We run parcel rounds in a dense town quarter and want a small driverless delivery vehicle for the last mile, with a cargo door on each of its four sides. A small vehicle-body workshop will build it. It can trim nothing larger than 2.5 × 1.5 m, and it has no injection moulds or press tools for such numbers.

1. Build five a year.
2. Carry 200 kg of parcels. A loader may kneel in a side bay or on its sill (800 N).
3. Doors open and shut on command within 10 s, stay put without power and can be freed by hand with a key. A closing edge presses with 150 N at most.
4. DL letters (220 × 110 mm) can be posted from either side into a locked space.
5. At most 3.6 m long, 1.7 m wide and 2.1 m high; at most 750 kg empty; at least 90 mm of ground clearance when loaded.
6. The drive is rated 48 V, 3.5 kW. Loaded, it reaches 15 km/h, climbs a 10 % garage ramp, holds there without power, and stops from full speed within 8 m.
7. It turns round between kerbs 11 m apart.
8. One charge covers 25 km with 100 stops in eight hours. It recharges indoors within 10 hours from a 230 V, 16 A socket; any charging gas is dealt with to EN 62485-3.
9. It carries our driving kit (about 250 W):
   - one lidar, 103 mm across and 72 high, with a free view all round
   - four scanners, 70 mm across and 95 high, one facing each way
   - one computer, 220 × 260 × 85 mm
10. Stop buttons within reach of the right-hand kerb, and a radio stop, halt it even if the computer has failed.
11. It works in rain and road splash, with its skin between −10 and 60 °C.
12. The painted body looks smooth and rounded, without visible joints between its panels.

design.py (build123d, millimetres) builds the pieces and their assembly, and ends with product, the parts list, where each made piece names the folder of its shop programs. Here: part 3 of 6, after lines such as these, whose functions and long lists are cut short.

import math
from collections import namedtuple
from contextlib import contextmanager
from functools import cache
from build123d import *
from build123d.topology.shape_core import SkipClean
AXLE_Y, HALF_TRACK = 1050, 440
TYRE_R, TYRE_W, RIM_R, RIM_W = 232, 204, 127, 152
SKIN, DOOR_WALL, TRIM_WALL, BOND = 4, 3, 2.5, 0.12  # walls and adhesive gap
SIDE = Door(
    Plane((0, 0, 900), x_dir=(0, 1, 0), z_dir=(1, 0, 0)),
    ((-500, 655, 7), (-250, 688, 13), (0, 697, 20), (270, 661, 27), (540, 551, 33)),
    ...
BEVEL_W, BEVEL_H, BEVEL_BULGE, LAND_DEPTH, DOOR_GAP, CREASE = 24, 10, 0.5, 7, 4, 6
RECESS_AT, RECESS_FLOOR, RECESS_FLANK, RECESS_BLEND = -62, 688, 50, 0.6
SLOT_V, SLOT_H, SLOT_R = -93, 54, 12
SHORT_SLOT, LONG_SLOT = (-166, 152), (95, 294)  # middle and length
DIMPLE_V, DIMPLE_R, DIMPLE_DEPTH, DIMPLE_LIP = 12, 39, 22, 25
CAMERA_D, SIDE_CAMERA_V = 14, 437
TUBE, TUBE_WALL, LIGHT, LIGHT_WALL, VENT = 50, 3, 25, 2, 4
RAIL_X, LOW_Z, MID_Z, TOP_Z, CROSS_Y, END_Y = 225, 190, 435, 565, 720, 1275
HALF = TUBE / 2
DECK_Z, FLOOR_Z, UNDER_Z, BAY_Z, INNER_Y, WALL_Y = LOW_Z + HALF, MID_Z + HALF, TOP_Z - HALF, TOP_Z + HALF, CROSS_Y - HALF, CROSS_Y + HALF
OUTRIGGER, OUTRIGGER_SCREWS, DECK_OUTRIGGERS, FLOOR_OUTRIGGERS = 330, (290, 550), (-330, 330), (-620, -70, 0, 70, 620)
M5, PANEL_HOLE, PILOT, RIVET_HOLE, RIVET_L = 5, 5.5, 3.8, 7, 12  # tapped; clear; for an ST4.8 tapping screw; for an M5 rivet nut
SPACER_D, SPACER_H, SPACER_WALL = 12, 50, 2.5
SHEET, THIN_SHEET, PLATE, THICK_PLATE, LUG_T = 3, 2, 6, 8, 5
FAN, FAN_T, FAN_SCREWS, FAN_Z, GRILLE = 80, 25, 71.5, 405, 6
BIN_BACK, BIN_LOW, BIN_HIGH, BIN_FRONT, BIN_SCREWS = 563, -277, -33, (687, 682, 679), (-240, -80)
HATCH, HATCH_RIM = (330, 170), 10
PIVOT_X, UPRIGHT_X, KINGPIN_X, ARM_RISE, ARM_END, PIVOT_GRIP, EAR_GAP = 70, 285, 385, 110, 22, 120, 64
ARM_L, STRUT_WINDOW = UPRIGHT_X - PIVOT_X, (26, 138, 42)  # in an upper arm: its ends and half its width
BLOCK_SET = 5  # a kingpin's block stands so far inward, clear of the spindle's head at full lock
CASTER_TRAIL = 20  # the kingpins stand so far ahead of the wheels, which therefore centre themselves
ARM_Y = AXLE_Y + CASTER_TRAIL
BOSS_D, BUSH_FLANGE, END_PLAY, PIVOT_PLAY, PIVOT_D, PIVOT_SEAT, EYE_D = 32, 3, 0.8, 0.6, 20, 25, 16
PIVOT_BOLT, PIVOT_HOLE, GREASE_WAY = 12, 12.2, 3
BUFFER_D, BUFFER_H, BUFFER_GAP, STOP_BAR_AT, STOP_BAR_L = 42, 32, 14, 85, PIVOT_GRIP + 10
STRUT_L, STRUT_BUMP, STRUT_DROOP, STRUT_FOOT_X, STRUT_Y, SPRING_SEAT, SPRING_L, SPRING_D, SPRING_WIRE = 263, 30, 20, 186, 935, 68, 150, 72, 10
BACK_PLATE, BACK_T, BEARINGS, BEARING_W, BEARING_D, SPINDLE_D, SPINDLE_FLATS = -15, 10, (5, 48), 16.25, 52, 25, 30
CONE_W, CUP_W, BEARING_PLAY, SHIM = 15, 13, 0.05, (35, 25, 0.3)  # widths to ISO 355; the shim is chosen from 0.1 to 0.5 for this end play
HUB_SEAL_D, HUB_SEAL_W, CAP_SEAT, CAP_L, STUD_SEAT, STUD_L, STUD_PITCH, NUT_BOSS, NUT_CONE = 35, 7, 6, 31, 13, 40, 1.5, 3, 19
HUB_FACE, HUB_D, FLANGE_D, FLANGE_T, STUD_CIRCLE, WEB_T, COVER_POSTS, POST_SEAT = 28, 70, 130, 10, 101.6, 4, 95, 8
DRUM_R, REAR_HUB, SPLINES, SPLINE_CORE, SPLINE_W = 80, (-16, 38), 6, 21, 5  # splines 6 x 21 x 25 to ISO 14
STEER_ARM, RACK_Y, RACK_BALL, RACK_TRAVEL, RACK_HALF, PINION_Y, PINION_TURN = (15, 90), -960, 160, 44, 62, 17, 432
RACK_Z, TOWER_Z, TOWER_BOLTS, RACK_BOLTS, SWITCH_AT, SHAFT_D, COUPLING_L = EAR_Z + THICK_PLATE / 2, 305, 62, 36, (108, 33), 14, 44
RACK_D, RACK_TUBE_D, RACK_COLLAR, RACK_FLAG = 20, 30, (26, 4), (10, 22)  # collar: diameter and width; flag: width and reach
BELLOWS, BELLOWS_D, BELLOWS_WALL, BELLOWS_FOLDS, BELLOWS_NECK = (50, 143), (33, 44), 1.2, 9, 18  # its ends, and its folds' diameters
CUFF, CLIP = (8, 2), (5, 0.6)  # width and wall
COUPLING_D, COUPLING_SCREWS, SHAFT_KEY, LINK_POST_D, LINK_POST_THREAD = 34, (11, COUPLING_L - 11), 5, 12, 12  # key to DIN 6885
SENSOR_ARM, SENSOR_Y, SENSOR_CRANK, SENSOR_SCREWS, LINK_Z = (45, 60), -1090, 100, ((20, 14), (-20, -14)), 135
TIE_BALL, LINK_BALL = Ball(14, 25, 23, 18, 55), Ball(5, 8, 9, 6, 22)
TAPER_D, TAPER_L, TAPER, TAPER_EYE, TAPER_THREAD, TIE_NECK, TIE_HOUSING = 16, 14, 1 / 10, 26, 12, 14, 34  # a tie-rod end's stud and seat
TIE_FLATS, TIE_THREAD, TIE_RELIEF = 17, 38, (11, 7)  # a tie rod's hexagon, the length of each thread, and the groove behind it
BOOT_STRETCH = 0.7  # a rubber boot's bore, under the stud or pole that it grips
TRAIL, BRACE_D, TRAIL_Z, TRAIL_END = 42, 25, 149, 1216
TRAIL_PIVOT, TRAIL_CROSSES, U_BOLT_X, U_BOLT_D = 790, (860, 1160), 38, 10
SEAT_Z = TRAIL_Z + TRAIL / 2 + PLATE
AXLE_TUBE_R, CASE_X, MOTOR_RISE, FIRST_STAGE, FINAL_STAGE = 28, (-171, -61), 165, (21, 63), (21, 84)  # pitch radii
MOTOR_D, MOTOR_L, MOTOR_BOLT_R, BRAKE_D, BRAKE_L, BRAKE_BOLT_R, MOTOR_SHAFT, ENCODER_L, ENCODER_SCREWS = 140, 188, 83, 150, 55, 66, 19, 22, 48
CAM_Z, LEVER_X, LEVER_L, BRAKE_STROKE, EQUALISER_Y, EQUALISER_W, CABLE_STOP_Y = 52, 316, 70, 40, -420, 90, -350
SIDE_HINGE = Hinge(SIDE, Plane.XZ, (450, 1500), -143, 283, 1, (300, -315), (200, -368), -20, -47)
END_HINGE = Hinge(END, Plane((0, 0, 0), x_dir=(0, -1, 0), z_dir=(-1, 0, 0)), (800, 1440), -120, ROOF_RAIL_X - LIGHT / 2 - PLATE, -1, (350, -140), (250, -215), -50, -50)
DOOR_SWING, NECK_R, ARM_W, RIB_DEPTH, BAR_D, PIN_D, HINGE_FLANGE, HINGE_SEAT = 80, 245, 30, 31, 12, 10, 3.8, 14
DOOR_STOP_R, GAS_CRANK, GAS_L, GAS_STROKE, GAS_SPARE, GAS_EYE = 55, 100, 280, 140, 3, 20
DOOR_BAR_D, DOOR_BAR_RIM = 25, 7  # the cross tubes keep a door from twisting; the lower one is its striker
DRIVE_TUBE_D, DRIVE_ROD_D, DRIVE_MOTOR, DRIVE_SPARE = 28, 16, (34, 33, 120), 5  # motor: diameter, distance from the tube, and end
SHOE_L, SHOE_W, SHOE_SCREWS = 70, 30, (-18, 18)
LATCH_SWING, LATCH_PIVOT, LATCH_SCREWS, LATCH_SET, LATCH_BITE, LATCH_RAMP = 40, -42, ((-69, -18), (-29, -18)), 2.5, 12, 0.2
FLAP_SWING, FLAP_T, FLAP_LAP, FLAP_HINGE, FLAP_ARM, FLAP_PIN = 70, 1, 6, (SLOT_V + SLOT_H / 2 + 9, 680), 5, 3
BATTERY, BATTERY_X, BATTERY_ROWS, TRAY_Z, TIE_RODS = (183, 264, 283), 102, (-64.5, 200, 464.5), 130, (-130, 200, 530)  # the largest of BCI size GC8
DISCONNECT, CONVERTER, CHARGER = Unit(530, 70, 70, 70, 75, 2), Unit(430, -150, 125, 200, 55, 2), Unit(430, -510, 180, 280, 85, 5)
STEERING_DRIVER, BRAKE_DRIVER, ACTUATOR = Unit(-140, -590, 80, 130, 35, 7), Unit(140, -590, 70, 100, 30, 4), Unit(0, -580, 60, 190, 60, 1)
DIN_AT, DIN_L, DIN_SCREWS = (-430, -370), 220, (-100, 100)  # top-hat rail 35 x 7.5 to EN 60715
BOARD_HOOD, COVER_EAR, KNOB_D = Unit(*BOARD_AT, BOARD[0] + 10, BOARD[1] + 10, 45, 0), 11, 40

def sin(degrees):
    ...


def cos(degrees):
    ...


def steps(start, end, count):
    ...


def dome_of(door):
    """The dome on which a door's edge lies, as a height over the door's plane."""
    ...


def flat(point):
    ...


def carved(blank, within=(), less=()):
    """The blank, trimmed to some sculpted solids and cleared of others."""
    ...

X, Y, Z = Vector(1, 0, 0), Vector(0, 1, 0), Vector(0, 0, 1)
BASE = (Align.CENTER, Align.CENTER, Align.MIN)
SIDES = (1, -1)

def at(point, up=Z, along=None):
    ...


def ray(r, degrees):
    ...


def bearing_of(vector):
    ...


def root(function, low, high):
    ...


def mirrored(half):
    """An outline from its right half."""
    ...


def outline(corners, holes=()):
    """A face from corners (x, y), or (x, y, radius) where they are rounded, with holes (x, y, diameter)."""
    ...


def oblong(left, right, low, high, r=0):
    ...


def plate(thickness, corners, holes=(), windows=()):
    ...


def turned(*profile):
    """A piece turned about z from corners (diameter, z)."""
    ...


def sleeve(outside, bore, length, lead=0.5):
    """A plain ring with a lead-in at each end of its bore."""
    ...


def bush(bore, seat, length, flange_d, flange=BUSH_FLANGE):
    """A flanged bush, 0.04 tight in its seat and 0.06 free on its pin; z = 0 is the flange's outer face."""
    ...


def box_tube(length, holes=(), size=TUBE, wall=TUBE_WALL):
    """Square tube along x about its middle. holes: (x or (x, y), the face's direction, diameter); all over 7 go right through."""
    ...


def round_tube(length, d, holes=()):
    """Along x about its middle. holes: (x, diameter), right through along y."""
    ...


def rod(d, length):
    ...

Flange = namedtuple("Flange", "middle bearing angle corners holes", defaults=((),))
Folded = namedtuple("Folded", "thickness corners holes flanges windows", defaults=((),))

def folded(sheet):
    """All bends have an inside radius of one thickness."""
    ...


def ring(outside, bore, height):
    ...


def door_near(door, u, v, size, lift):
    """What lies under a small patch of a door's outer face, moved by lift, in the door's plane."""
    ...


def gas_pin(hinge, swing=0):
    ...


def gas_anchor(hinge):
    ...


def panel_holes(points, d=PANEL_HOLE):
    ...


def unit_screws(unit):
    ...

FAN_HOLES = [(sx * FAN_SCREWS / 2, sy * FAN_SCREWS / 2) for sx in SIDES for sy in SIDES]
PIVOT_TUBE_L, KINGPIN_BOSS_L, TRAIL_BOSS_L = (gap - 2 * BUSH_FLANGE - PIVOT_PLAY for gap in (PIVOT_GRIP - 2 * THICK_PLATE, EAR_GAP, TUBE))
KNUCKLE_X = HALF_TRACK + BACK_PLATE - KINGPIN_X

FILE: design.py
def make_upper_arm():
    """About its inner pivot; it is welded between two bosses, and the strut passes through it."""
    (near, far, half), boss = STRUT_WINDOW, (BOSS_D - 0.2) / 2
    side = [(boss, PIVOT_TUBE_L / 2 - 5), (near + 16, half + 14, 20), (far - 10, half + 14, 30), (ARM_L - 30, KINGPIN_BOSS_L / 2 - 5, 20), (ARM_L - boss, KINGPIN_BOSS_L / 2 - 5)]
    return plate(THICK_PLATE, [*[(x, -y, *r) for x, y, *r in side], *side[::-1]], windows=[oblong(near, far, -half, half, 30)])


def make_upright_plate():
    """About its lower pivot. Two of them fork over both arms, and carry the kingpin's block."""
    tip, top = KINGPIN_X - UPRIGHT_X + 10, ARM_RISE + ARM_END
    corners = [(-ARM_END, -HALF, 20), (tip, -HALF), (tip, HALF), (ARM_END, HALF, 8), (ARM_END, top, 20), (-ARM_END, top, 20)]
    return plate(THICK_PLATE, corners, [(0, z, PIVOT_HOLE) for z in (0, ARM_RISE)])


def make_kingpin_block():
    return box_tube(EAR_GAP, [((0, -BLOCK_SET), Z, BOSS_D)])


def make_pivot_tube():
    return sleeve(BOSS_D - 0.2, PIVOT_SEAT, PIVOT_TUBE_L)


def make_kingpin_boss():
    return sleeve(BOSS_D - 0.2, PIVOT_SEAT, KINGPIN_BOSS_L)


def make_pivot_bush():
    return bush(PIVOT_D, PIVOT_SEAT, 18, BOSS_D - 2)


def pivot_sleeve(length, stock=0):
    """Hardened and ground; the bolt's grease passes its cross hole into the room between the bushes. stock: what grinding takes."""
    blank = sleeve(PIVOT_D - 0.03 + stock, PIVOT_HOLE, length)
    with BuildPart() as piece:
        add(blank)
        with Locations(at((PIVOT_D / 2 + stock, 0, length / 2), X)):
            Hole(GREASE_WAY / 2, depth=PIVOT_D / 2)
    return piece.part


def make_arm_sleeve():
    return pivot_sleeve(PIVOT_GRIP - 2 * THICK_PLATE)


def make_kingpin_sleeve():
    return pivot_sleeve(EAR_GAP)


def make_trailing_sleeve():
    return pivot_sleeve(TUBE)


def make_steering_arm():
    """The knuckle's upper ear, about the kingpin. At full lock the inner wheel turns 34 degrees and the outer 28."""
    x, y = -STEER_ARM[0], STEER_ARM[1]
    corners = [(KNUCKLE_X, -30), (KNUCKLE_X, 45), (x + 22, y + 22, 21), (x - 22, y + 22, 21), (x - 22, y - 12, 21), (-24, 45), (-24, -30, 20)]
    return plate(THICK_PLATE, corners, [(0, 0, PIVOT_HOLE), (x, y, TAPER_EYE + 0.2)])


def make_taper_eye():
    """Welded into a steering arm; the tie-rod end's nut draws its stud into the taper."""
    small = TAPER_D - TAPER * (TAPER_L - 2)
    return turned((small + 1, 0), (TAPER_EYE, 0), (TAPER_EYE, TAPER_L), (TAPER_D, TAPER_L), (small, 2), (small, 0.5))


def make_lower_ear():
    x, y = -SENSOR_ARM[0], SENSOR_ARM[1]
    corners = [(KNUCKLE_X, -30), (KNUCKLE_X, 45), (0, 50, 20), (x, y + 14, 8), (x - 14, y, 8), (-24, 25, 20), (-24, -30, 20)]
    return plate(THICK_PLATE, corners, [(0, 0, PIVOT_HOLE), (x, y, PANEL_HOLE)])


def make_knuckle_plate():
    half = EAR_GAP / 2 + THICK_PLATE + 8
    return plate(BACK_T, oblong(-36 - CASTER_TRAIL, 32, -half, half, 8), [(0, 0, SPINDLE_D)])


def spindle_end(shoulder, relief, length=30):
    """The M20 end of a spindle or half shaft, from the last seat outward."""
    tip = shoulder + length
    return [(SPINDLE_D - 0.02, shoulder - 0.5), (SPINDLE_D - 1, shoulder), (16.4, shoulder), (16.4, shoulder + relief), (20, shoulder + relief), (20, tip - 1.5), (17, tip), (0, tip)]


SPINDLE_SHOULDER = round(BEARINGS[1] + BEARING_W) - 2


def make_spindle():
    """Pressed into the knuckle plate. Its nut and washer clamp thrust ring, cones, spacer and shim solid, past the rollers; a spanner holds it by two flats."""
    tight, face = SPINDLE_D + 0.06, BACK_PLATE + BACK_T
    head = [(0, BACK_PLATE - 4), (35, BACK_PLATE - 4), (36, BACK_PLATE - 3.5), (36, BACK_PLATE)]
    blank = turned(*head, (tight, BACK_PLATE), (tight, face - 0.5), (SPINDLE_D - 0.02, face), *spindle_end(SPINDLE_SHOULDER, relief=4, length=31))
    with BuildPart() as spindle:
        add(blank)
        Box(SPINDLE_FLATS, 100, 200, mode=Mode.INTERSECT)
    return spindle.part


def make_thrust_ring():
    """The hub's seal runs on it."""
    return sleeve(HUB_SEAL_D, SPINDLE_D + 0.1, BEARINGS[0] - BACK_PLATE - BACK_T)


def bearing_ring(outer):
    """Cone or cup, from the cone's back; the rollers count with the cone"""
    wide, taper, mouth = 45, 0.5, BEARING_W - CUP_W
    if outer:
        return turned((wide + 0.2, mouth), (BEARING_D, mouth), (BEARING_D, BEARING_W), (wide + 0.2 - taper * CUP_W, BEARING_W))
    return turned((SPINDLE_D, 0), (wide - 5, 0), (wide, mouth), (wide - taper * (CONE_W - mouth), CONE_W), (SPINDLE_D, CONE_W))


def make_hub_seal():
    d, w = HUB_SEAL_D, HUB_SEAL_W
    return turned((d + 2, 0), (BEARING_D, 0), (BEARING_D, w), (BEARING_D - 4, w), (BEARING_D - 4, 2), (d + 5, 2), (d + 4, w - 1), (d, w - 2))


def make_hub_cap():
    d = BEARING_D + 0.06
    return turned((d - 2, 0), (d, 0), (d, CAP_L - 4), (d - 8, CAP_L), (0, CAP_L), (0, CAP_L - 1), (d - 9, CAP_L - 1), (d - 2, CAP_L - 4.5))


BEARING_SPACER_L = round(BEARINGS[1] - BEARINGS[0] + BEARING_W + BEARING_PLAY - 2 * CONE_W - SHIM[2], 2)


def make_bearing_spacer():
    """With its shim it holds the cones apart, and leaves the bearings their end play."""
    return sleeve(32, SPINDLE_D + 0.1, BEARING_SPACER_L)


def hub_outside(start, end, face):
    back = face - FLANGE_T
    return [(HUB_D - 2, start), (HUB_D, start + 1), (HUB_D, back), (FLANGE_D - 2, back), (FLANGE_D, back + 1), (FLANGE_D, face - 1), (FLANGE_D - 2, face), (HUB_D, face), (HUB_D, end - 1), (HUB_D - 2, end)]


def make_front_hub():
    start, end, seat = BEARINGS[0] - HUB_SEAL_W - 1, round(BEARINGS[1] + BEARING_W) + CAP_SEAT + 1, BEARING_D - 0.02
    inner, outer = BEARINGS[0] + BEARING_W, BEARINGS[1]
    blank = turned(*hub_outside(start, end, HUB_FACE), (seat + 2, end), (seat, end - 1), (seat, outer), (46, outer), (46, inner), (seat, inner), (seat, start + 1), (seat + 2, start))
    with BuildPart() as hub:
        add(blank)
        with PolarLocations(STUD_CIRCLE / 2, 4, start_angle=45):
            Hole(STUD_SEAT / 2)
    return hub.part


def ball_stud(ball):
    """About the ball's middle, the stud along z."""
    with BuildPart() as stud:
        Sphere(ball.d / 2)
        Cylinder(ball.d * 0.26, ball.neck, align=BASE)
        with Locations((0, 0, ball.neck - ball.d / 5)):
            Cylinder(ball.d / 2, ball.d / 5, align=BASE)
        with Locations((0, 0, ball.neck)):
            Cylinder(ball.thread / 2, ball.stud, align=BASE)
    return stud.part

def ball_socket(ball):
    """Open toward z, its tapped shank along x."""
    r = ball.d / 2
    with BuildPart() as socket:
        Sphere(r * 1.5)
        with Locations(at(X * r, X)):
            Cylinder(ball.thread * 0.8, ball.shank - r, align=BASE)
        Sphere(r + 0.04, mode=Mode.SUBTRACT)
        with Locations((0, 0, r * 0.5)):
            Cylinder(r * 1.4, r * 2, align=BASE, mode=Mode.SUBTRACT)
        with Locations(at(X * ball.shank, X)):
            Hole(ball.thread / 2, depth=1.8 * ball.thread)
    return socket.part


def make_tie_stud():
    """Forged ball stud with a taper, about the ball's middle."""
    seat, d = TIE_BALL.neck, TAPER_D - 0.01
    top, end = seat + TAPER_L - 2, seat + TAPER_L + TIE_BALL.stud
    shank = turned((0, 0), (TIE_NECK, 0), (TIE_NECK, seat - 8), (d, seat - 2), (d, seat), (d - TAPER * (top - seat), top), (TAPER_THREAD, top), (TAPER_THREAD, end), (0, end))
    with BuildPart() as stud:
        Sphere(TIE_BALL.d / 2)
        add(shank)
    return stud.part


def make_tie_socket():
    """Its rim is rolled over the ball; its tapped shank lies along x."""
    r = TIE_BALL.d / 2
    with BuildPart() as socket:
        Sphere(TIE_HOUSING / 2)
        with Locations(at(X * r, X)):
            Cylinder(TIE_BALL.thread * 0.75, TIE_BALL.shank - r, align=BASE)
        Sphere(r + 0.04, mode=Mode.SUBTRACT)
        with Locations((0, 0, 4)):
            Cone(TIE_NECK / 2 + 1.5, r + 2, 16, align=BASE, mode=Mode.SUBTRACT)
        with Locations(at(X * TIE_BALL.shank, X)):
            Hole(TIE_BALL.thread / 2, depth=1.8 * TIE_BALL.thread)
    return socket.part


def make_tie_boot():
    top, bore = TIE_BALL.neck, TAPER_D - BOOT_STRETCH
    return turned((bore, top - 2), (bore, top), (20, top), (30, top - 6), (26, top - 10), (24, top - 9.5), (27, top - 6), (19, top - 2))


def rod_length(ball, start, end):
    return round((end - start).length - 2 * (ball.shank - 1.4 * ball.thread))


def tie_ends(side):
    z = RACK_Z - TAPER_L / 2 - TIE_BALL.neck
    return Vector(side * RACK_BALL, RACK_Y, z), Vector(side * (KINGPIN_X - STEER_ARM[0]), STEER_ARM[1] - ARM_Y, z)


LINK_ENDS = Vector(0, SENSOR_Y - SENSOR_CRANK, LINK_Z), Vector(KINGPIN_X - SENSOR_ARM[0], SENSOR_ARM[1] - ARM_Y, LINK_Z)
TIE_ROD_L, LINK_ROD_L = rod_length(TIE_BALL, *tie_ends(1)), rod_length(LINK_BALL, *LINK_ENDS)
LINK_POST_L = TYRE_R - EAR_GAP / 2 - THICK_PLATE - LINK_Z - LINK_BALL.neck


def make_tie_rod():
    """A turnbuckle, right-handed at z = 0 and left-handed at its far end: a sixth of a turn sets the wheel's toe by 0.4 degrees."""
    d, (relief, width) = TIE_BALL.thread, TIE_RELIEF
    end = [(0, 0), (d - 3, 0), (d, 1.5), (d, TIE_THREAD), (relief, TIE_THREAD), (relief, TIE_THREAD + width), (2 * TIE_FLATS, TIE_THREAD + width)]
    ends = turned(*end, *[(across, TIE_ROD_L - z) for across, z in end[::-1]])
    with BuildPart() as tie:
        with BuildSketch():
            RegularPolygon(TIE_FLATS / 2, 6, major_radius=False)
        extrude(amount=TIE_ROD_L)
        add(ends, mode=Mode.INTERSECT)
    return tie.part


def make_link_rod():
    return rod(LINK_BALL.thread, LINK_ROD_L)


def make_link_post():
    """Tapped M5 at both ends."""
    d, top, deep = LINK_POST_D, LINK_POST_L, LINK_POST_THREAD
    return turned((M5, 0), (d, 0), (d, top), (M5, top), (M5, top - deep), (4.2, top - deep), (4.2, deep), (M5, deep))


def make_angle_sensor():
    """Hangs under the spine, z downward. The steering angle comes from the motor's absolute encoder; against that, this
    sensor shows a broken linkage when it reads more than the arms' travel explains."""
    with BuildPart() as sensor:
        with BuildSketch():
            SlotCenterPoint((0, 0), SENSOR_SCREWS[0], 16)
        extrude(amount=3)
        Cylinder(17, 14, align=BASE)
        with Locations(*SENSOR_SCREWS):
            Hole(PANEL_HOLE / 2)
        with Locations((0, 0, 14)):
            Hole(5.03, depth=11)
    return sensor.part


def make_sensor_crank():
    face = LOW_Z - HALF - LINK_Z - LINK_BALL.neck
    with BuildPart() as crank:
        with BuildSketch(Plane.XY.offset(face)):
            with Locations((SENSOR_CRANK / 2, 0)):
                SlotCenterToCenter(SENSOR_CRANK, 14)
            with Locations((SENSOR_CRANK, 0)):
                Circle(2.5, mode=Mode.SUBTRACT)
        extrude(amount=-6.9)
        with Locations((0, 0, 3.1)):
            Cylinder(5, 12, align=BASE)
    return crank.part


RACK_FOOT, TOWER_H = RACK_Z - DECK_Z - PLATE, TOWER_Z - RACK_Z


def make_rack_housing():
    """About the rack's middle; the pinion stands behind the rack."""
    with BuildPart() as housing:
        Cylinder(RACK_TUBE_D / 2, 2 * RACK_HALF, rotation=(0, 90, 0))
        with Locations((RACK_BOLTS, 0, -RACK_FOOT), (-RACK_BOLTS, 0, -RACK_FOOT)):
            Cylinder(12, RACK_FOOT, align=BASE)
            Cylinder(4, 20, align=BASE, mode=Mode.SUBTRACT)
        with Locations((0, PINION_Y, -28)):
            Cylinder(22, TOWER_H + 28, align=BASE)
        with BuildSketch(Plane((0, PINION_Y, TOWER_H))):
            RectangleRounded(TOWER_BOLTS + 18, TOWER_BOLTS + 18, 9)
            with GridLocations(TOWER_BOLTS, TOWER_BOLTS, 2, 2):
                Circle(3, mode=Mode.SUBTRACT)
        extrude(amount=-14)
        Cylinder(RACK_D / 2 + 0.05, 2 * RACK_HALF, rotation=(0, 90, 0), mode=Mode.SUBTRACT)
        with Locations((0, PINION_Y, -22)):
            Cylinder(SHAFT_D / 2 + 0.03, 100, align=BASE, mode=Mode.SUBTRACT)
    return housing.part


def make_rack():
    """Its collars, inside the bellows, are the hard stops; its eyes take the tapers of the tie-rod ends, and carry flags for the limit switches."""
    with BuildPart() as rack:
        Cylinder(RACK_D / 2, 2 * RACK_BALL - TAPER_EYE, rotation=(0, 90, 0))
        with Locations(*[at(X * s * (RACK_HALF + RACK_TRAVEL), X * s) for s in SIDES]):
            Cylinder(RACK_COLLAR[0] / 2, RACK_COLLAR[1], align=BASE)
        with GridLocations(2 * RACK_BALL, 0, 2, 1):
            Cylinder(TAPER_EYE / 2 + 2, TAPER_L)
            Box(*RACK_FLAG, TAPER_L, align=(Align.CENTER, Align.MIN, Align.CENTER))
            Cone(TAPER_D / 2, (TAPER_D - TAPER * TAPER_L) / 2, TAPER_L, mode=Mode.SUBTRACT)
    return rack.part


def make_bellows():
    """Along z from its cuff on the housing to its neck on the rack, which passes over the tie-rod end; its folds close to 23 and open to 111."""
    length, (cuff, wall), (large, small) = BELLOWS[1] - BELLOWS[0], CUFF, (d - BOOT_STRETCH for d in (RACK_TUBE_D, RACK_D))
    neck = length - BELLOWS_NECK
    folds = [(BELLOWS_D[k % 2], z) for k, z in enumerate(steps(cuff, neck, 2 * BELLOWS_FOLDS + 1))][1:-1]
    outside = [(large + 2 * wall, 0), (large + 2 * wall, cuff), *folds, (small + 2 * wall, neck), (small + 2 * wall, length)]
    inside = [(large, 0), (large, cuff), *[(d - 2 * BELLOWS_WALL, z) for d, z in folds], (small, neck - BELLOWS_WALL / 2), (small, length)]
    return turned(*outside, *inside[::-1])


def bellows_clip(d):
    """Its ear is left off"""
    bore = d - BOOT_STRETCH + 2 * CUFF[1] - 0.2
    return ring(bore + 2 * CLIP[1], bore, CLIP[0])


def keyed_shaft(inside, outside):
    """A shaft with its key in what stands out along z."""
    with BuildPart() as shaft:
        with Locations((0, 0, -inside)):
            Cylinder(SHAFT_D / 2 - 0.01, inside + outside, align=BASE)
        with BuildSketch(Plane((SHAFT_D / 2 - 3, 0, outside / 2 + 1), x_dir=Z, z_dir=X)):
            SlotOverall(outside - 4, SHAFT_KEY)
        extrude(amount=SHAFT_KEY)
    return shaft.part


def make_pinion():
    return keyed_shaft(TOWER_H + 21.9, SPACER_H / 2 - 1)


COUPLING_KEYWAY = (SHAFT_D / 2 + 2.3, SHAFT_KEY + 0.04)  # from the axis, and its width


def make_steering_coupling():
    """A set screw bears on the key of each shaft."""
    blank = sleeve(COUPLING_D, SHAFT_D, COUPLING_L)
    with BuildPart() as coupling:
        add(blank)
        Box(*COUPLING_KEYWAY, COUPLING_L, align=(Align.MIN, Align.CENTER, Align.MIN), mode=Mode.SUBTRACT)
        with Locations(*[at((COUPLING_D / 2, 0, z), X) for z in COUPLING_SCREWS]):
            Hole(3, depth=COUPLING_D / 2)
    return coupling.part


def make_steering_motor():
    """Flange, planetary head, motor and encoder along z."""
    body = turned((0, 40), (SHAFT_D + 0.06, 40), (SHAFT_D + 0.06, 0), (62, 0), (62, 72), (58, 72), (58, 76), (64, 76), (64, 168), (50, 172), (50, 194), (46, 196), (0, 196))
    with BuildPart() as motor:
        with BuildSketch():
            RectangleRounded(TOWER_BOLTS + 18, TOWER_BOLTS + 18, 9)
            Circle(20, mode=Mode.SUBTRACT)
            with GridLocations(TOWER_BOLTS, TOWER_BOLTS, 2, 2):
                Circle(3.3, mode=Mode.SUBTRACT)
        extrude(amount=8)
        add(body)
        with Locations(at((0, 0, 150), Y)):
            Cylinder(9, 44, align=BASE)
    return motor.part


def make_steering_shaft():
    return keyed_shaft(39.9, SPACER_H / 2 - 1)


def make_limit_switch():
    """It senses the rack's flag across 2 of air, 4 before the hard stop; about its first screw."""
    with BuildPart() as switch:
        with Locations((0, 7, 0)):
            Box(14, 32, RACK_FOOT + 8, align=BASE)
        chamfer(switch.edges().filter_by(Axis.Z), 1.5)
        with Locations((0, 0), (0, 14)):
            Cylinder(2.5, 10, align=BASE, mode=Mode.SUBTRACT)
    return switch.part


# ================================================================ struts, each along z from an eye about y
def with_eye(stem, z, d, bore, width):
    with BuildPart() as end:
        add(stem)
        with Locations((0, 0, z)):
            Cylinder(d / 2, width - END_PLAY, rotation=(90, 0, 0))
            Cylinder(bore / 2 + 0.03, width, rotation=(90, 0, 0), mode=Mode.SUBTRACT)
    return end.part


PISTON_Z, PISTON_H, ROD_D, SPRING_PILOT = 110, 12, 14, 6
BUFFER_Z = SPRING_SEAT + SPRING_L - SPRING_PILOT - BUFFER_H


def make_damper():
    low, high, top, seat = PISTON_Z - STRUT_BUMP, PISTON_Z + PISTON_H + STRUT_DROOP, BUFFER_Z - BUFFER_GAP, SPRING_D + 4
    stem = turned((0, 10), (24, 10), (24, 22), (42, 30), (42, SPRING_SEAT - 6), (seat, SPRING_SEAT - 6), (seat, SPRING_SEAT), (42, SPRING_SEAT), (42, top), (ROD_D + 0.1, top),
                  (ROD_D + 0.1, high), (36.1, high), (36.1, low), (0, low))
    return with_eye(stem, 0, 34, EYE_D, TUBE)


def make_damper_rod():
    seat = SPRING_SEAT + SPRING_L
    stem = turned((0, PISTON_Z), (36, PISTON_Z), (36, PISTON_Z + PISTON_H), (ROD_D, PISTON_Z + PISTON_H), (ROD_D, seat - SPRING_PILOT), (48, seat - SPRING_PILOT), (48, seat), (SPRING_D + 4, seat), (SPRING_D + 4, seat + 6),
                  (24, seat + 10), (24, STRUT_L - 10), (0, STRUT_L - 10))
    return with_eye(stem, STRUT_L, 34, EYE_D, TUBE)


def make_bump_rubber():
    """On the damper's rod. The rated load takes 11 of its gap; it bears 4 g before it is half squeezed and the piston bottoms."""
    return turned((ROD_D, 0), (BUFFER_D - 6, 0), (BUFFER_D, 8), (BUFFER_D, BUFFER_H), (ROD_D, BUFFER_H))


def make_coil_spring():
    """Drawn as the tube that its coils fill"""
    return ring(SPRING_D, SPRING_D - 2 * SPRING_WIRE, SPRING_L)


def gas_travel(hinge):
    return (gas_pin(hinge, DOOR_SWING) - gas_anchor(hinge)).length - GAS_L


def gas_cylinder(hinge):
    top = 60 + gas_travel(hinge) + GAS_SPARE
    low = top - GAS_STROKE - 10
    return with_eye(turned((0, 6), (10, 6), (10, 14), (18, 18), (18, top + 20), (8.1, top + 20), (8.1, top), (15.1, top), (15.1, low), (0, low)), 0, 18, PIN_D, GAS_EYE)


def gas_rod():
    return with_eye(turned((0, 50), (15, 50), (15, 60), (8, 60), (8, GAS_L - 6), (0, GAS_L - 6)), GAS_L, 18, PIN_D, GAS_EYE)


def make_door_actuator():
    """Its motor lies beside the tube, toward x and parallel to it, behind a gear case; the screw inside is left off"""
    (d, offset, end), top = DRIVE_MOTOR, 60 + GAS_STROKE - DRIVE_SPARE
    tube = turned((0, 6), (16, 6), (16, 14), (DRIVE_TUBE_D, 14), (DRIVE_TUBE_D, top + 30), (DRIVE_ROD_D + 0.1, top + 30), (DRIVE_ROD_D + 0.1, top), (22.1, top), (22.1, 50 - DRIVE_SPARE), (0, 50 - DRIVE_SPARE))
    with BuildPart() as case:
        add(tube)
        with BuildSketch(Plane.XY.offset(14)):
            with Locations((offset / 2, 0)):
                SlotCenterToCenter(offset, d + 2)
        extrude(amount=26)
        with Locations((offset, 0, 14)):
            Cylinder(d / 2, end - 14, align=BASE)
    return with_eye(case.part, 0, 18, PIN_D, GAS_EYE)


def make_door_ram():
    return with_eye(turned((0, 50), (22, 50), (22, 60), (DRIVE_ROD_D, 60), (DRIVE_ROD_D, GAS_L - 6), (0, GAS_L - 6)), GAS_L, 18, PIN_D, GAS_EYE)


# ================================================================ rear axle, about its middle
TRAIL_Y = (TRAIL_PIVOT - ARM_END + TRAIL_END) / 2
TRAIL_HOLES = [(TRAIL_PIVOT - TRAIL_Y, BOSS_D), *[(y - TRAIL_Y, BRACE_D + 0.2) for y in TRAIL_CROSSES]]
U_BOLT_R, U_BOLT_LEG = AXLE_TUBE_R + U_BOLT_D / 2, TYRE_R - SEAT_Z + PLATE + 16
COUNTER_Z = (MOTOR_RISE**2 + sum(FINAL_STAGE) ** 2 - sum(FIRST_STAGE) ** 2) / (2 * MOTOR_RISE)
COUNTER_Y = -math.sqrt(sum(FINAL_STAGE) ** 2 - COUNTER_Z**2)
CASE_L, CASE_WALL, MOTOR_WALL, BRAKE_PLATE_X = CASE_X[1] - CASE_X[0], 6, 16, HALF_TRACK - 32


def make_trailing_arm():
    return round_tube(TRAIL_END - TRAIL_PIVOT + ARM_END, TRAIL, TRAIL_HOLES)


def make_trailing_brace():
    """It passes through both arms, and is welded all round."""
    return round_tube(2 * RAIL_X + TRAIL + 4, BRACE_D)


def make_trailing_boss():
    return sleeve(BOSS_D - 0.2, PIVOT_SEAT, TRAIL_BOSS_L)


def make_axle_seat():
    return plate(PLATE, oblong(-52, 52, STRUT_Y - AXLE_Y - 32, 50, 10), [(sx * U_BOLT_X, sy * U_BOLT_R, 11) for sx in SIDES for sy in SIDES])


def make_u_bolt():
    with BuildPart() as bolt:
        with BuildLine(Plane.YZ):
            Line((-U_BOLT_R, -U_BOLT_LEG), (-U_BOLT_R, 0))
            ThreePointArc((-U_BOLT_R, 0), (0, U_BOLT_R), (U_BOLT_R, 0))
            Line((U_BOLT_R, 0), (U_BOLT_R, -U_BOLT_LEG))
        with BuildSketch(Plane((0, -U_BOLT_R, -U_BOLT_LEG))):
            Circle(U_BOLT_D / 2)
        sweep()
    return bolt.part


def case_section(grow):
    with BuildSketch(Plane.YZ) as section:
        for y, z, r in ((0, 0, FINAL_STAGE[1] + 4), (COUNTER_Y, COUNTER_Z, FIRST_STAGE[1] + 4), (0, MOTOR_RISE, MOTOR_BOLT_R + 5)):
            with Locations((y, z)):
                Circle(r + grow)
    return section.sketch


def make_axle_case():
    """Gear case with both axle tubes and their pads."""
    outside, inside = case_section(CASE_WALL), case_section(0)
    with BuildPart() as case:
        extrude(outside.moved(Pos(CASE_X[0], 0, 0)), amount=CASE_L, dir=X)
        fillet(case.faces().sort_by(Axis.X)[0].edges(), 5)
        Cylinder(AXLE_TUBE_R, 2 * BRAKE_PLATE_X, rotation=(0, 90, 0))
        with Locations(*[(s * RAIL_X, 0, SEAT_Z - TYRE_R) for s in SIDES]):
            Box(100, 44, TYRE_R - SEAT_Z, align=BASE)
        extrude(inside.moved(Pos(CASE_X[0] + CASE_WALL, 0, 0)), amount=CASE_L - CASE_WALL - MOTOR_WALL, dir=X, mode=Mode.SUBTRACT)
        Cylinder(22.05, 2 * BRAKE_PLATE_X - 60, rotation=(0, 90, 0), mode=Mode.SUBTRACT)
        Cylinder(15.05, 2 * BRAKE_PLATE_X, rotation=(0, 90, 0), mode=Mode.SUBTRACT)
        with Locations(at((CASE_X[1], COUNTER_Y, COUNTER_Z), X)):
            Hole(10.05, depth=CASE_L)
        with Locations(at((CASE_X[1], 0, MOTOR_RISE), X, Y)):
            Hole(15.05, depth=CASE_L)
            with PolarLocations(MOTOR_BOLT_R, 4, start_angle=45):
                Hole(4, depth=MOTOR_WALL - 2)
    return case.part


# Along z from the case's closed side. The bought gears are drawn as their pitch cylinders
def make_differential():
    r, end = 2 * FINAL_STAGE[1] - 0.3, CASE_L - MOTOR_WALL - 0.1
    return turned((30.1, -10), (44, -10), (44, CASE_WALL + 0.1), (76, CASE_WALL + 0.1), (76, 20), (r, 20), (r, 46), (76, 46), (76, end), (44, end), (44, CASE_L + 10), (30.1, CASE_L + 10))


def make_countershaft():
    small, large, end = 2 * FINAL_STAGE[0], 2 * FIRST_STAGE[1] - 0.3, CASE_L - MOTOR_WALL - 0.1
    return turned((0, 0), (20, 0), (20, CASE_WALL + 0.1), (small, CASE_WALL + 0.1), (small, 56), (large, 56), (large, 78), (small, 78), (small, end), (20, end), (20, CASE_L - 2), (0, CASE_L - 2))


def keyed_bore(piece, start, length):
    """Bores a piece for the motor's shaft and its flat."""
    with BuildPart() as bored:
        add(piece)
        with BuildSketch(Plane.XY.offset(start)):
            Circle(MOTOR_SHAFT / 2 + 0.02)
            with Locations((MOTOR_SHAFT / 2 - 1.98, 0)):
                Rectangle(10, 30, align=(Align.MIN, Align.CENTER), mode=Mode.SUBTRACT)
        extrude(amount=length, mode=Mode.SUBTRACT)
    return bored.part


def make_input_pinion():
    d, end = 2 * FIRST_STAGE[0], CASE_L - MOTOR_WALL - 0.1
    return keyed_bore(turned((0, 0), (30, 0), (30, CASE_WALL + 0.1), (d, CASE_WALL + 0.1), (d, end), (30, end), (30, CASE_L - 2), (0, CASE_L - 2)), CASE_L - 40, 40)


def half_shaft(side):
    """From the differential to a wheel, in the wheel's axes."""
    start = side * sum(CASE_X) / 2 - HALF_TRACK + 1
    blank = turned((0, start), (30, start), (30, REAR_HUB[0]), (SPINDLE_D - 0.02, REAR_HUB[0]), *spindle_end(REAR_HUB[1] - 2, relief=2))
    with BuildPart() as shaft:
        add(blank)
        with BuildSketch(Plane.XY.offset(REAR_HUB[0])):
            Circle(SPINDLE_D)
            Circle(SPLINE_CORE / 2 - 0.02, mode=Mode.SUBTRACT)
            with PolarLocations(0, SPLINES // 2):
                Rectangle(3 * SPINDLE_D, SPLINE_W - 0.02, mode=Mode.SUBTRACT)
        extrude(amount=REAR_HUB[1] - REAR_HUB[0], mode=Mode.SUBTRACT)
    return shaft.part


def make_left_half_shaft():
    return half_shaft(1)


def make_right_half_shaft():
    return half_shaft(-1)


SPLINE_TO, SPLINE_GAP = SPINDLE_D / 2 + 0.1, SPLINE_W + 0.04


def make_rear_hub():
    start, end = REAR_HUB
    blank = turned(*hub_outside(start, end, HUB_FACE - WEB_T), (SPLINE_CORE + 1, end), (SPLINE_CORE, end - 0.5), (SPLINE_CORE, start + 0.5), (SPLINE_CORE + 1, start))
    with BuildPart() as hub:
        add(blank)
        with PolarLocations(STUD_CIRCLE / 2, 4, start_angle=45):
            Hole(STUD_SEAT / 2)
        with PolarLocations(0, SPLINES // 2):
            Box(2 * SPLINE_TO, SPLINE_GAP, 200, mode=Mode.SUBTRACT)
    return hub.part


def make_brake_drum():
    rim, web, bore = BRAKE_PLATE_X - HALF_TRACK + 6, HUB_FACE - WEB_T, HUB_D + 0.2
    blank = turned((bore, web), (2 * DRUM_R, web), (2 * DRUM_R, rim), (2 * DRUM_R + 14, rim), (2 * DRUM_R + 14, rim + 8), (2 * DRUM_R + 10, rim + 10), (2 * DRUM_R + 10, HUB_FACE), (bore, HUB_FACE))
    with BuildPart() as drum:
        add(blank)
        with PolarLocations(STUD_CIRCLE / 2, 4, start_angle=45):
            Hole(6.5)
    return drum.part


def brake_plate(side):
    """Back plate with its shoes, the cam's tube and the cable's abutment."""
    with BuildPart() as brake:
        with BuildSketch(Plane.YZ.offset(BRAKE_PLATE_X)):
            Circle(DRUM_R + 8)
            Circle(16, mode=Mode.SUBTRACT)
        extrude(amount=4)
        with BuildSketch(Plane.YZ.offset(BRAKE_PLATE_X)):
            Circle(DRUM_R - 0.5)
            Circle(DRUM_R - 12, mode=Mode.SUBTRACT)
            Rectangle(24, 200, mode=Mode.SUBTRACT)
        extrude(amount=42)
        with Locations(at((LEVER_X + 4.1, 0, CAM_Z), X)):
            Cylinder(11, BRAKE_PLATE_X - LEVER_X - 4.1, align=BASE)
        with BuildSketch(Plane.YZ.offset(LEVER_X + 6)):
            Polygon((0, CAM_Z - 10), (5, CAM_Z + 8), (-70, CAM_Z + LEVER_L + 10), (-85, CAM_Z + LEVER_L + 10), (-85, CAM_Z + LEVER_L - 15), align=None)
        extrude(amount=6)
        with Locations(at((LEVER_X, -70, CAM_Z + LEVER_L), -Y)):
            Cylinder(9, 14, align=BASE)
            Cylinder(3.2, 14, align=BASE, mode=Mode.SUBTRACT)
        with Locations(at((LEVER_X, 0, CAM_Z), X)):
            Cylinder(6.04, 120, align=BASE, mode=Mode.SUBTRACT)
    return brake.part if side > 0 else mirror(brake.part, about=Plane.YZ)


def make_left_brake_plate():
    return brake_plate(1)


def make_right_brake_plate():
    return brake_plate(-1)


def make_brake_lever():
    """Lever along x, and its cam shaft along z."""
    reach = BRAKE_PLATE_X - LEVER_X + 4.1
    with BuildPart() as lever:
        with BuildSketch():
            with Locations((LEVER_L / 2, 0)):
                SlotCenterToCenter(LEVER_L, 18)
        extrude(amount=4, both=True)
        Cylinder(6, reach, align=BASE)
        with Locations((0, 0, reach)):
            Box(22, 10, 10, align=BASE)
    return lever.part


MOTOR_STUDS = (50, 95, 140)


def make_traction_motor():
    """Along z from its flange; three terminal studs stand along x."""
    flange = 2 * MOTOR_BOLT_R + 18
    body = turned((MOTOR_SHAFT + 0.1, 0), (flange, 0), (flange, 10), (MOTOR_D, 10), (MOTOR_D, MOTOR_L - 20), (BRAKE_D, MOTOR_L - 18), (BRAKE_D, MOTOR_L), (MOTOR_SHAFT + 0.1, MOTOR_L),
                  (MOTOR_SHAFT + 0.1, MOTOR_L - 20), (81, MOTOR_L - 20), (81, 20), (MOTOR_SHAFT + 0.1, 20))
    with BuildPart() as motor:
        add(body)
        with Locations(*[at((MOTOR_D / 2 - 2, 0, z), X) for z in MOTOR_STUDS]):
            Cylinder(10, 8, align=BASE)
            Cylinder(4, 22, align=BASE)
        with PolarLocations(MOTOR_BOLT_R, 4, start_angle=45):
            Hole(4.5)
        with PolarLocations(BRAKE_BOLT_R, 3, start_angle=60), Locations((0, 0, MOTOR_L)):
            Hole(3, depth=14)
    return motor.part


def make_motor_rotor():
    end, d = MOTOR_L + BRAKE_L + 16, MOTOR_SHAFT
    blank = turned((0, -36), (d, -36), (d, 20.1), (80, 20.1), (80, MOTOR_L - 20.1), (d, MOTOR_L - 20.1), (d, end), (0, end))
    with BuildPart() as rotor:
        add(blank)
        with Locations((d / 2 - 2, 0, -51), (d / 2 - 2, 0, MOTOR_L + 51)):
            Box(10, 30, 100, align=(Align.MIN, Align.CENTER, Align.CENTER), mode=Mode.SUBTRACT)
    return rotor.part


def make_parking_brake():
    """Spring-applied, with its hand release."""
    body = turned((22, 0), (BRAKE_D, 0), (BRAKE_D, BRAKE_L), (22, BRAKE_L), (22, 14), (118, 14), (118, 5), (22, 5))
    with BuildPart() as brake:
        add(body)
        with Locations(at((0, BRAKE_D / 2 - 4, 30), Y)):
            Cylinder(5, 40, align=BASE)
        with PolarLocations(BRAKE_BOLT_R, 3, start_angle=60):
            Hole(3.3)
        with GridLocations(ENCODER_SCREWS, 0, 2, 1), Locations((0, 0, BRAKE_L)):
            Hole(2, depth=10)
    return brake.part


def make_brake_disc():
    return keyed_bore(turned((0, 5.1), (116, 5.1), (116, 13.9), (0, 13.9)), 0, 20)


def make_motor_encoder():
    with BuildPart() as encoder:
        Cylinder(30, ENCODER_L, align=BASE)
        Cylinder(MOTOR_SHAFT / 2 + 0.3, 18, align=BASE, mode=Mode.SUBTRACT)
        with Locations(at((0, -26, ENCODER_L / 2), -Y)):
            Cylinder(6, 14, align=BASE)
        with GridLocations(ENCODER_SCREWS, 0, 2, 1):
            Hole(2.25)
    return encoder.part


ROD_Z, ROD_TANG = 28, 17  # of the brake actuator: its axis over its base, and the flat under the equaliser


def make_actuator_rod():
    """About the equaliser's pin; it reaches into the actuator toward -y."""
    with BuildPart() as ram:
        with Locations(at((0, -ROD_TANG, 0), -Y)):
            Cylinder(10, EQUALISER_Y - ROD_TANG - ACTUATOR.y - 20, align=BASE)
        with Locations(at((0, ACTUATOR.y - EQUALISER_Y + 20, 0), -Y)):
            Cylinder(14, 10, align=BASE)
        with Locations((0, 0, -14)):
            Box(20, 2 * ROD_TANG + 4, 14, align=BASE)
            Cylinder(4, 14, align=BASE, mode=Mode.SUBTRACT)
    return ram.part


def make_brake_actuator():
    case = cased(ACTUATOR)
    with BuildPart() as actuator:
        add(case)
        with Locations(at((0, 20, ROD_Z), -Y)):
            Cylinder(14.1, BRAKE_STROKE + 10, align=BASE, mode=Mode.SUBTRACT)
        with Locations(at((0, 20, ROD_Z), Y)):
            Cylinder(10.04, ACTUATOR.l, align=BASE, mode=Mode.SUBTRACT)
    return actuator.part


def make_equaliser():
    half = EQUALISER_W / 2
    return plate(THICK_PLATE, mirrored([(20, -13, 6), (half + 9, -4, 5), (half + 9, 16, 5)]), [(0, 0, PIN_D + 0.2), (half, 7, 6.6), (-half, 7, 6.6)])


CABLE_Z, BASE_HALF, ADJUSTER_L = LUG_T + ROD_Z + 4, EQUALISER_W / 2 + 15, 32
BRAKE_BASE = Folded(
    LUG_T,
    [(-BASE_HALF, ACTUATOR.y - ACTUATOR.l / 2 - 5, 8), (BASE_HALF, ACTUATOR.y - ACTUATOR.l / 2 - 5, 8), (BASE_HALF, CABLE_STOP_Y - LUG_T), (-BASE_HALF, CABLE_STOP_Y - LUG_T)],
    panel_holes([(ACTUATOR.x + x, ACTUATOR.y + y) for x, y in unit_screws(ACTUATOR)]),
    [Flange((0, CABLE_STOP_Y - LUG_T), 90, 90, oblong(-BASE_HALF, BASE_HALF, 0, CABLE_Z + 5), [(s * EQUALISER_W / 2, CABLE_Z - 2 * LUG_T, 10.5) for s in SIDES])],
)


def make_brake_base():
    """Carries the actuator and the sheaths of both cables, so that their pull stays out of the deck."""
    return folded(BRAKE_BASE)


def make_cable_adjuster():
    return turned((6.4, -ADJUSTER_L), (10, -ADJUSTER_L), (10, 0), (13, 0), (13, 12), (6.4, 12))


# ================================================================ door gear
def arm_middle(hinge):
    return hinge.cheek + hinge.stack * (HINGE_FLANGE + PLATE / 2)


def rib(hinge, v):
    """The middle of a door's rib at a distance up the door, in the hinge's plane."""
    return flat(hinge.plane.to_local_coords(hinge.door.plane.from_local_coords(dome_of(hinge.door)(arm_middle(hinge), v) - Z * RIB_DEPTH)))


def neck_end(hinge):
    """How far up the door the gooseneck meets the rib."""
    return root(lambda v: (rib(hinge, v) - Vector(hinge.pivot)).length - NECK_R, 200, 520)


def door_arm(hinge):
    """Gooseneck and rib in one plate; the strut's pin is tapped M8."""
    pivot, top, bottom = Vector(hinge.pivot), neck_end(hinge), hinge.bars[1]
    elbow, knee, heel = pivot + ray(NECK_R, hinge.leg), rib(hinge, top), rib(hinge, bottom)
    holes = [(pivot, HINGE_SEAT), (gas_pin(hinge), 8), *[(rib(hinge, v), DOOR_BAR_D + 0.2) for v in hinge.bars], *[(rib(hinge, v + k), PANEL_HOLE) for v in hinge.shoes for k in SHOE_SCREWS]]
    holes += [(rib(hinge, v), PANEL_HOLE) for v in BIN_SCREWS if hinge is SIDE_HINGE]
    arcs = RadiusArc(elbow, knee, -NECK_R).edge(), ThreePointArc(knee, rib(hinge, (top + bottom) / 2), heel).edge()
    with BuildPart() as arm:
        with BuildSketch():
            SlotCenterPoint((pivot + elbow) / 2, elbow, ARM_W)
            for arc in arcs:
                SlotArc(arc, ARM_W)
            with Locations(pivot, elbow, knee):
                Circle(ARM_W / 2 + 1)
            with Locations(*[rib(hinge, v) for v in hinge.bars]):
                Circle(DOOR_BAR_D / 2 + DOOR_BAR_RIM)
            for point, d in holes:
                with Locations(point):
                    Circle(d / 2, mode=Mode.SUBTRACT)
        extrude(amount=PLATE, dir=Z)
    return arm.part


def make_side_door_arm():
    return door_arm(SIDE_HINGE)


def make_end_door_arm():
    return door_arm(END_HINGE)


def bar_length(hinge):
    return 2 * arm_middle(hinge) + PLATE + 10


def make_side_door_bar():
    return ring(DOOR_BAR_D, DOOR_BAR_D - 2 * LIGHT_WALL, bar_length(SIDE_HINGE))


def make_end_door_bar():
    return ring(DOOR_BAR_D, DOOR_BAR_D - 2 * LIGHT_WALL, bar_length(END_HINGE))


def make_hinge_bush():
    return bush(PIN_D, HINGE_SEAT, PLATE - 0.2, 22, HINGE_FLANGE - 0.1)


def make_strut_spacer():
    """Welded to a fixed plate and then reamed H7, it carries the shoulder of an anchor pin; the reamer runs out in the chamfer at its foot."""
    d, length, run_out = 16, HINGE_FLANGE + PLATE, 1.5
    return turned((PIN_D + 2 * run_out, 0), (d, 0), (d, length), (PIN_D + 1, length), (PIN_D, length - 0.5), (PIN_D, run_out))


def door_shoe(hinge, v, hand):
    """Screwed to the inside of a rib and bonded to the door's skin; in the hinge's plane."""
    face, door = arm_middle(hinge) - PLATE / 2, hinge.door
    out = flat(hinge.plane.to_local_coords(hinge.plane.origin + door.plane.z_dir))
    skin = hinge.plane.location.inverse() * door.plane.location * door_near(door, -hand * face, v, 80, -DOOR_WALL - BOND)
    low, high = rib(hinge, v - SHOE_L / 2), rib(hinge, v + SHOE_L / 2)
    with BuildPart() as shoe:
        with BuildSketch(Plane.XY.offset(hand * face)):
            Polygon(low - out * 10, low + out * 70, high + out * 70, high - out * 10, align=None)
        extrude(amount=SHOE_W, dir=-Z * hand)
        with Locations(*[at(rib(hinge, v + k) + Z * hand * face, Z * hand) for k in SHOE_SCREWS]):
            Hole(PILOT / 2, depth=SHOE_W)
    return carved(shoe.part, [skin])


def make_side_upper_left_shoe():
    return door_shoe(SIDE_HINGE, SIDE_HINGE.shoes[0], 1)


def make_side_upper_right_shoe():
    return door_shoe(SIDE_HINGE, SIDE_HINGE.shoes[0], -1)


def make_side_lower_left_shoe():
    return door_shoe(SIDE_HINGE, SIDE_HINGE.shoes[1], 1)


def make_side_lower_right_shoe():
    return door_shoe(SIDE_HINGE, SIDE_HINGE.shoes[1], -1)


def make_end_upper_left_shoe():
    return door_shoe(END_HINGE, END_HINGE.shoes[0], 1)


def make_end_upper_right_shoe():
    return door_shoe(END_HINGE, END_HINGE.shoes[0], -1)


def make_end_lower_left_shoe():
    return door_shoe(END_HINGE, END_HINGE.shoes[1], 1)


def make_end_lower_right_shoe():
    return door_shoe(END_HINGE, END_HINGE.shoes[1], -1)


SIDE_CAMERAS = (Vector(0, DIMPLE_V, RECESS_FLOOR - DIMPLE_DEPTH + 0.5), dome_of(SIDE)(0, SIDE_CAMERA_V) + Z * (BEVEL_H - 1))


def make_camera_seat():
    """Behind the upper hole of a side door."""
    blank = Pos(SIDE_CAMERAS[1] - Z * 24) * sleeve(30, CAMERA_D + 0.1, 40)
    return carved(blank, [door_near(SIDE, 0, SIDE_CAMERA_V, 40, -DOOR_WALL - BOND)])


def latch_place(hinge):
    """About the lower bar, with x the way in which that bar leaves."""
    striker = rib(hinge, hinge.bars[1])
    return Pos(striker) * Rot(0, 0, bearing_of(striker - Vector(hinge.pivot)) + 90)


def make_latch():
    """Its face is the door's shut stop, and falls back below the bar, so that the shut latch can be hooked on."""
    face = -DOOR_BAR_D / 2
    case = outline([(face - 70, -32, 3), (face - 30 * LATCH_RAMP, -32, 3), (face, -2), (face, 12, 3), (face - 70, 12, 3)])
    with BuildPart() as latch:
        extrude(case, amount=LIGHT / 2, both=True)
        with Locations((LATCH_PIVOT - 16, -10, 0)):
            Box(60, 40, 6.2, align=(Align.MIN, Align.MIN, Align.CENTER), mode=Mode.SUBTRACT)
        with Locations((LATCH_PIVOT, 0)):
            Cylinder(4.03, 20, mode=Mode.SUBTRACT)
        with Locations(*[(x, y, LIGHT / 2) for x, y in LATCH_SCREWS]):
            Hole(2.5, depth=10)
    return latch.part

def make_latch_claw():
    """Its hook is an arc about its pivot and reaches 12 past the bar's middle, so that no pull turns it, high or low as the bar may lie.
    Its motor lifts it, the latch's spring drops it, and the bar of a door that is shut by hand lifts it by its ramp."""
    r, hub = DOOR_BAR_D / 2 + 0.2, Vector(LATCH_PIVOT, 0)
    throat, tip = (hub + (math.sqrt((r - LATCH_PIVOT) ** 2 - y**2), y) for y in (r + 1, -LATCH_BITE))
    with BuildPart() as claw:
        with BuildSketch():
            with BuildLine():
                Polyline(tip, tip + (5, 0), (r + 15, r + 13), hub + (10, r + 13), hub + (-7, 5), hub + (6, -6), (-r - 5, r + 1), throat)
                ThreePointArc(throat, (r, 0), tip)
            make_face()
            with Locations(hub):
                Circle(9)
        extrude(amount=3, both=True)
        with Locations(hub):
            Cylinder(4, 19.8)
    return claw.part


def latch_bracket(hinge, foot):
    """Its slots let the latch be set to the door."""
    def placed(corners):
        return [(*tuple((latch_place(hinge) * Pos(u, v)).position)[:2], r) for u, v, r in corners]

    half = PANEL_HOLE / 2
    slots = [placed(oblong(u - half - LATCH_SET, u + half + LATCH_SET, v - half, v + half, 2.5)) for u, v in LATCH_SCREWS]
    return plate(LUG_T, [*foot, *placed([(-17, -34, 10), (-17, -6, 5), (-81, -6, 5)])], windows=slots)


def make_side_latch_bracket():
    tip = RAIL_X + HALF + OUTRIGGER
    return latch_bracket(SIDE_HINGE, [(tip - 60, MID_Z + 5), (tip - 4, MID_Z + 5)])


def make_end_latch_bracket():
    return latch_bracket(END_HINGE, [(END_Y - HALF + 5, BAY_Z), (END_Y + HALF - 4, BAY_Z)])


BIN_V, BIN_HALF = (BIN_LOW + BIN_HIGH) / 2, arm_middle(SIDE_HINGE) - PLATE / 2


def mail_bin_sheet():
    """About the middle of its back; it lies between the ribs. The door's skin is its front; letters come out only by the locked hatch."""
    half, tall, bend = BIN_HALF - 2 * THIN_SHEET, (BIN_HIGH - BIN_LOW) / 2 - 2 * THIN_SHEET, BIN_BACK + 2 * THIN_SHEET
    floor, side, top = (front - bend for front in BIN_FRONT)
    sides = [Flange((s * half, 0), 90 - 90 * s, 90, oblong(1 - tall, tall - 1, 0, side), [(s * (BIN_V - v), rib(SIDE_HINGE, v).X - bend, PILOT) for v in BIN_SCREWS]) for s in SIDES]
    ends = [Flange((0, s * tall), 90 * s, 90, oblong(1 - half, half - 1, 0, depth)) for s, depth in ((1, top), (-1, floor))]
    return Folded(THIN_SHEET, oblong(-half, half, -tall, tall), (), sides + ends, [oblong(-HATCH[0] / 2, HATCH[0] / 2, -HATCH[1] / 2, HATCH[1] / 2, 15)])


def make_mail_bin():
    return folded(mail_bin_sheet())


def make_bin_hatch():
    """Frame, lid and lock, drawn shut as one"""
    width, height = HATCH
    with BuildPart() as hatch:
        with BuildSketch():
            RectangleRounded(width + 2 * HATCH_RIM, height + 2 * HATCH_RIM, 15 + HATCH_RIM)
        extrude(amount=-5)
        with BuildSketch():
            RectangleRounded(width - 1, height - 1, 15)
        extrude(amount=5)
        with Locations((0, height / 2 - 25, -8)):
            Cylinder(10, 28, align=BASE)
    return hatch.part


def slot_frame(length):
    """About the flap's hinge, in the door's directions. The flap rolls round its top edge, from its back onto the slope."""
    v, w = FLAP_HINGE
    r, skin, low, half = FLAP_ARM - 0.1, RECESS_FLOOR - DOOR_WALL - BOND - w, SLOT_V - SLOT_H / 2 - FLAP_LAP - v, length / 2 + FLAP_LAP
    corner = r * sin(FLAP_SWING / 2) / cos(FLAP_SWING / 2)
    section = outline([(low, -r), (corner, -r, r), (corner + (skin + r) * cos(FLAP_SWING) / sin(FLAP_SWING), skin), (low, skin)])
    with BuildPart() as frame:
        extrude(Plane.YZ * section, amount=half, both=True)
        with BuildSketch():
            with Locations((0, SLOT_V - v)):
                RectangleRounded(length, SLOT_H, SLOT_R)
        extrude(amount=20, both=True, mode=Mode.SUBTRACT)
        with Locations(*[at(X * s * half, X * s) for s in SIDES]):
            Hole(FLAP_PIN / 2 + 0.05, depth=12)
    return frame.part


def make_short_slot_frame():
    return slot_frame(SHORT_SLOT[1])


def make_long_slot_frame():
    return slot_frame(LONG_SLOT[1])


def flap_sheet(length):
    """Its ears reach forward to the pins, so that its weight shuts it."""
    half, low, reach = length / 2 + FLAP_LAP + 0.6 - FLAP_T, SLOT_V - SLOT_H / 2 - FLAP_LAP - FLAP_HINGE[0], FLAP_ARM - FLAP_T
    ears = [Flange((s * half, 0), 90 - 90 * s, 90, oblong(*sorted((-s * 3.5, s * 14)), 0, reach + 3.2), [(0, reach, FLAP_PIN + 0.2)]) for s in SIDES]
    return Folded(FLAP_T, mirrored([(half - 2, low, 3), (half - 2, -14), (half, -14), (half, 3.5)]), (), ears)


def make_short_flap():
    return folded(flap_sheet(SHORT_SLOT[1]))


def make_long_flap():
    return folded(flap_sheet(LONG_SLOT[1]))


# ================================================================ bought electrics
SOCKET_H = 10


def socket_points(unit):
    pitch = min(32, (unit.l - 16) / unit.sockets)
    return [Vector(0, pitch * (k - (unit.sockets - 1) / 2), unit.h) for k in range(unit.sockets)]


def cased(unit, fins=0, tapped=True):
    """A case with a row of sockets on top, and tapped holes underneath."""
    with BuildPart() as case:
        with BuildSketch():
            RectangleRounded(unit.w, unit.l, 5)
        extrude(amount=unit.h)
        for k in range(fins):
            with Locations(*[(s * (24 + k * (unit.w / 2 - 28) / fins), 0, unit.h - 20) for s in SIDES]):
                Box(5, unit.l, 20, align=BASE, mode=Mode.SUBTRACT)
        with Locations(*socket_points(unit)):
            Cylinder(min(8, unit.l / unit.sockets / 2 - 2), SOCKET_H, align=BASE)
        if tapped:
            with Locations(*unit_screws(unit)):
                Cylinder(2.5, 10, align=BASE, mode=Mode.SUBTRACT)
    return case.part


def make_disconnect():
    """Its knob reaches down through the deck, where a hand finds it under the left sill without tools or power."""
    case = cased(DISCONNECT)
    with BuildPart() as switch:
        add(case)
        with Locations(at((0, 0, 0), -Z)):
            Cylinder(KNOB_D / 2, 14, align=BASE)
            Box(10, KNOB_D - 4, 32, align=BASE)
    return switch.part


def make_fan():
    """Frame and hub; the blades are left off"""
    with BuildPart() as fan:
        with BuildSketch():
            RectangleRounded(FAN, FAN, 4)
            Circle(FAN / 2 - 2, mode=Mode.SUBTRACT)
            with Locations(*FAN_HOLES):
                Circle(PILOT / 2, mode=Mode.SUBTRACT)
            Circle(FAN / 5)
        extrude(amount=FAN_T)
        with PolarLocations(0, 2):
            Box(FAN - 2, 4, 3, align=BASE)
    return fan.part


def make_din_rail():
    hat = outline(mirrored([(13.5, 0), (13.5, 6.5), (17.5, 6.5), (17.5, 7.5), (12.5, 7.5), (12.5, 1)]))
    with BuildPart() as rail:
        extrude(Plane.YZ * hat, amount=DIN_L / 2, both=True)
        with Locations(*[(x, 0) for x in DIN_SCREWS]):
            Hole(PANEL_HOLE / 2)
    return rail.part


def rail_module(unit):
    """Its foot clips round the rail's flanges."""
    clip = outline(mirrored([(15.5, 0), (15.5, 6.5), (17.5, 6.5), (17.5, 7.5)]))
    with BuildPart() as module:
        with Locations((0, 0, 4)):
            Box(unit.w, unit.l, unit.h - 4, align=BASE)
        extrude(Plane.YZ * clip, amount=unit.w, both=True, mode=Mode.SUBTRACT)
        with Locations(*socket_points(unit)):
            Cylinder(4, SOCKET_H, align=BASE)
    return module.part


POLES = (Vector(55, -95, BATTERY[2] - 12), Vector(55, 95, BATTERY[2] - 12))  # plus, minus
POLE_H, POLE_D, BOOT_D, BOOT_H, FUSE_L, LINK_D = 15, 18, 30, 30, 45, 11
# The pack's poles from its plus to its minus, each at its foot.
PACK = [(Pos(0, y, TRAY_Z + SHEET) * Rot(0, 0, turn) * Pos(pole + X * BATTERY_X)).position for turn, rows in ((0, BATTERY_ROWS), (180, BATTERY_ROWS[::-1])) for y in rows for pole in POLES]


def make_battery():
    width, length, height = BATTERY
    with BuildPart() as battery:
        with BuildSketch():
            RectangleRounded(width, length, 8)
        extrude(amount=height - 12)
        chamfer(battery.faces().sort_by(Axis.Z)[0].edges(), 3)
        with GridLocations(0, 56, 1, 4):
            Cylinder(14, height, align=BASE)
        with Locations(*POLES):
            Cylinder(POLE_D / 2, POLE_H, align=BASE)
    return battery.part


def make_pole_boot():
    """Stretched over a pole, it covers the lug; the cable leaves along x."""
    bore = POLE_D - BOOT_STRETCH
    cap = turned((bore, 0), (BOOT_D - 6, 0), (BOOT_D, 8), (BOOT_D, BOOT_H - 3), (BOOT_D - 6, BOOT_H), (0, BOOT_H), (0, BOOT_H - 3), (BOOT_D - 6, BOOT_H - 3), (BOOT_D - 6, POLE_H - 3), (bore, POLE_H - 6))
    with BuildPart() as boot:
        add(cap)
        with Locations(at(Z * (POLE_H + LINK_D / 2), X)):
            Cylinder(LINK_D / 2, BOOT_D, align=BASE, mode=Mode.SUBTRACT)
    return boot.part


def make_terminal_fuse():
    """In its insulating cover, on the pack's plus pole; the cable leaves along x."""
    with BuildPart() as fuse:
        with BuildSketch():
            with Locations(((FUSE_L - BOOT_D / 2) / 2, 0)):
                RectangleRounded(FUSE_L + BOOT_D / 2, BOOT_D, 5)
        extrude(amount=BOOT_H)
        Cylinder(POLE_D / 2, POLE_H, align=BASE, mode=Mode.SUBTRACT)
    return fuse.part
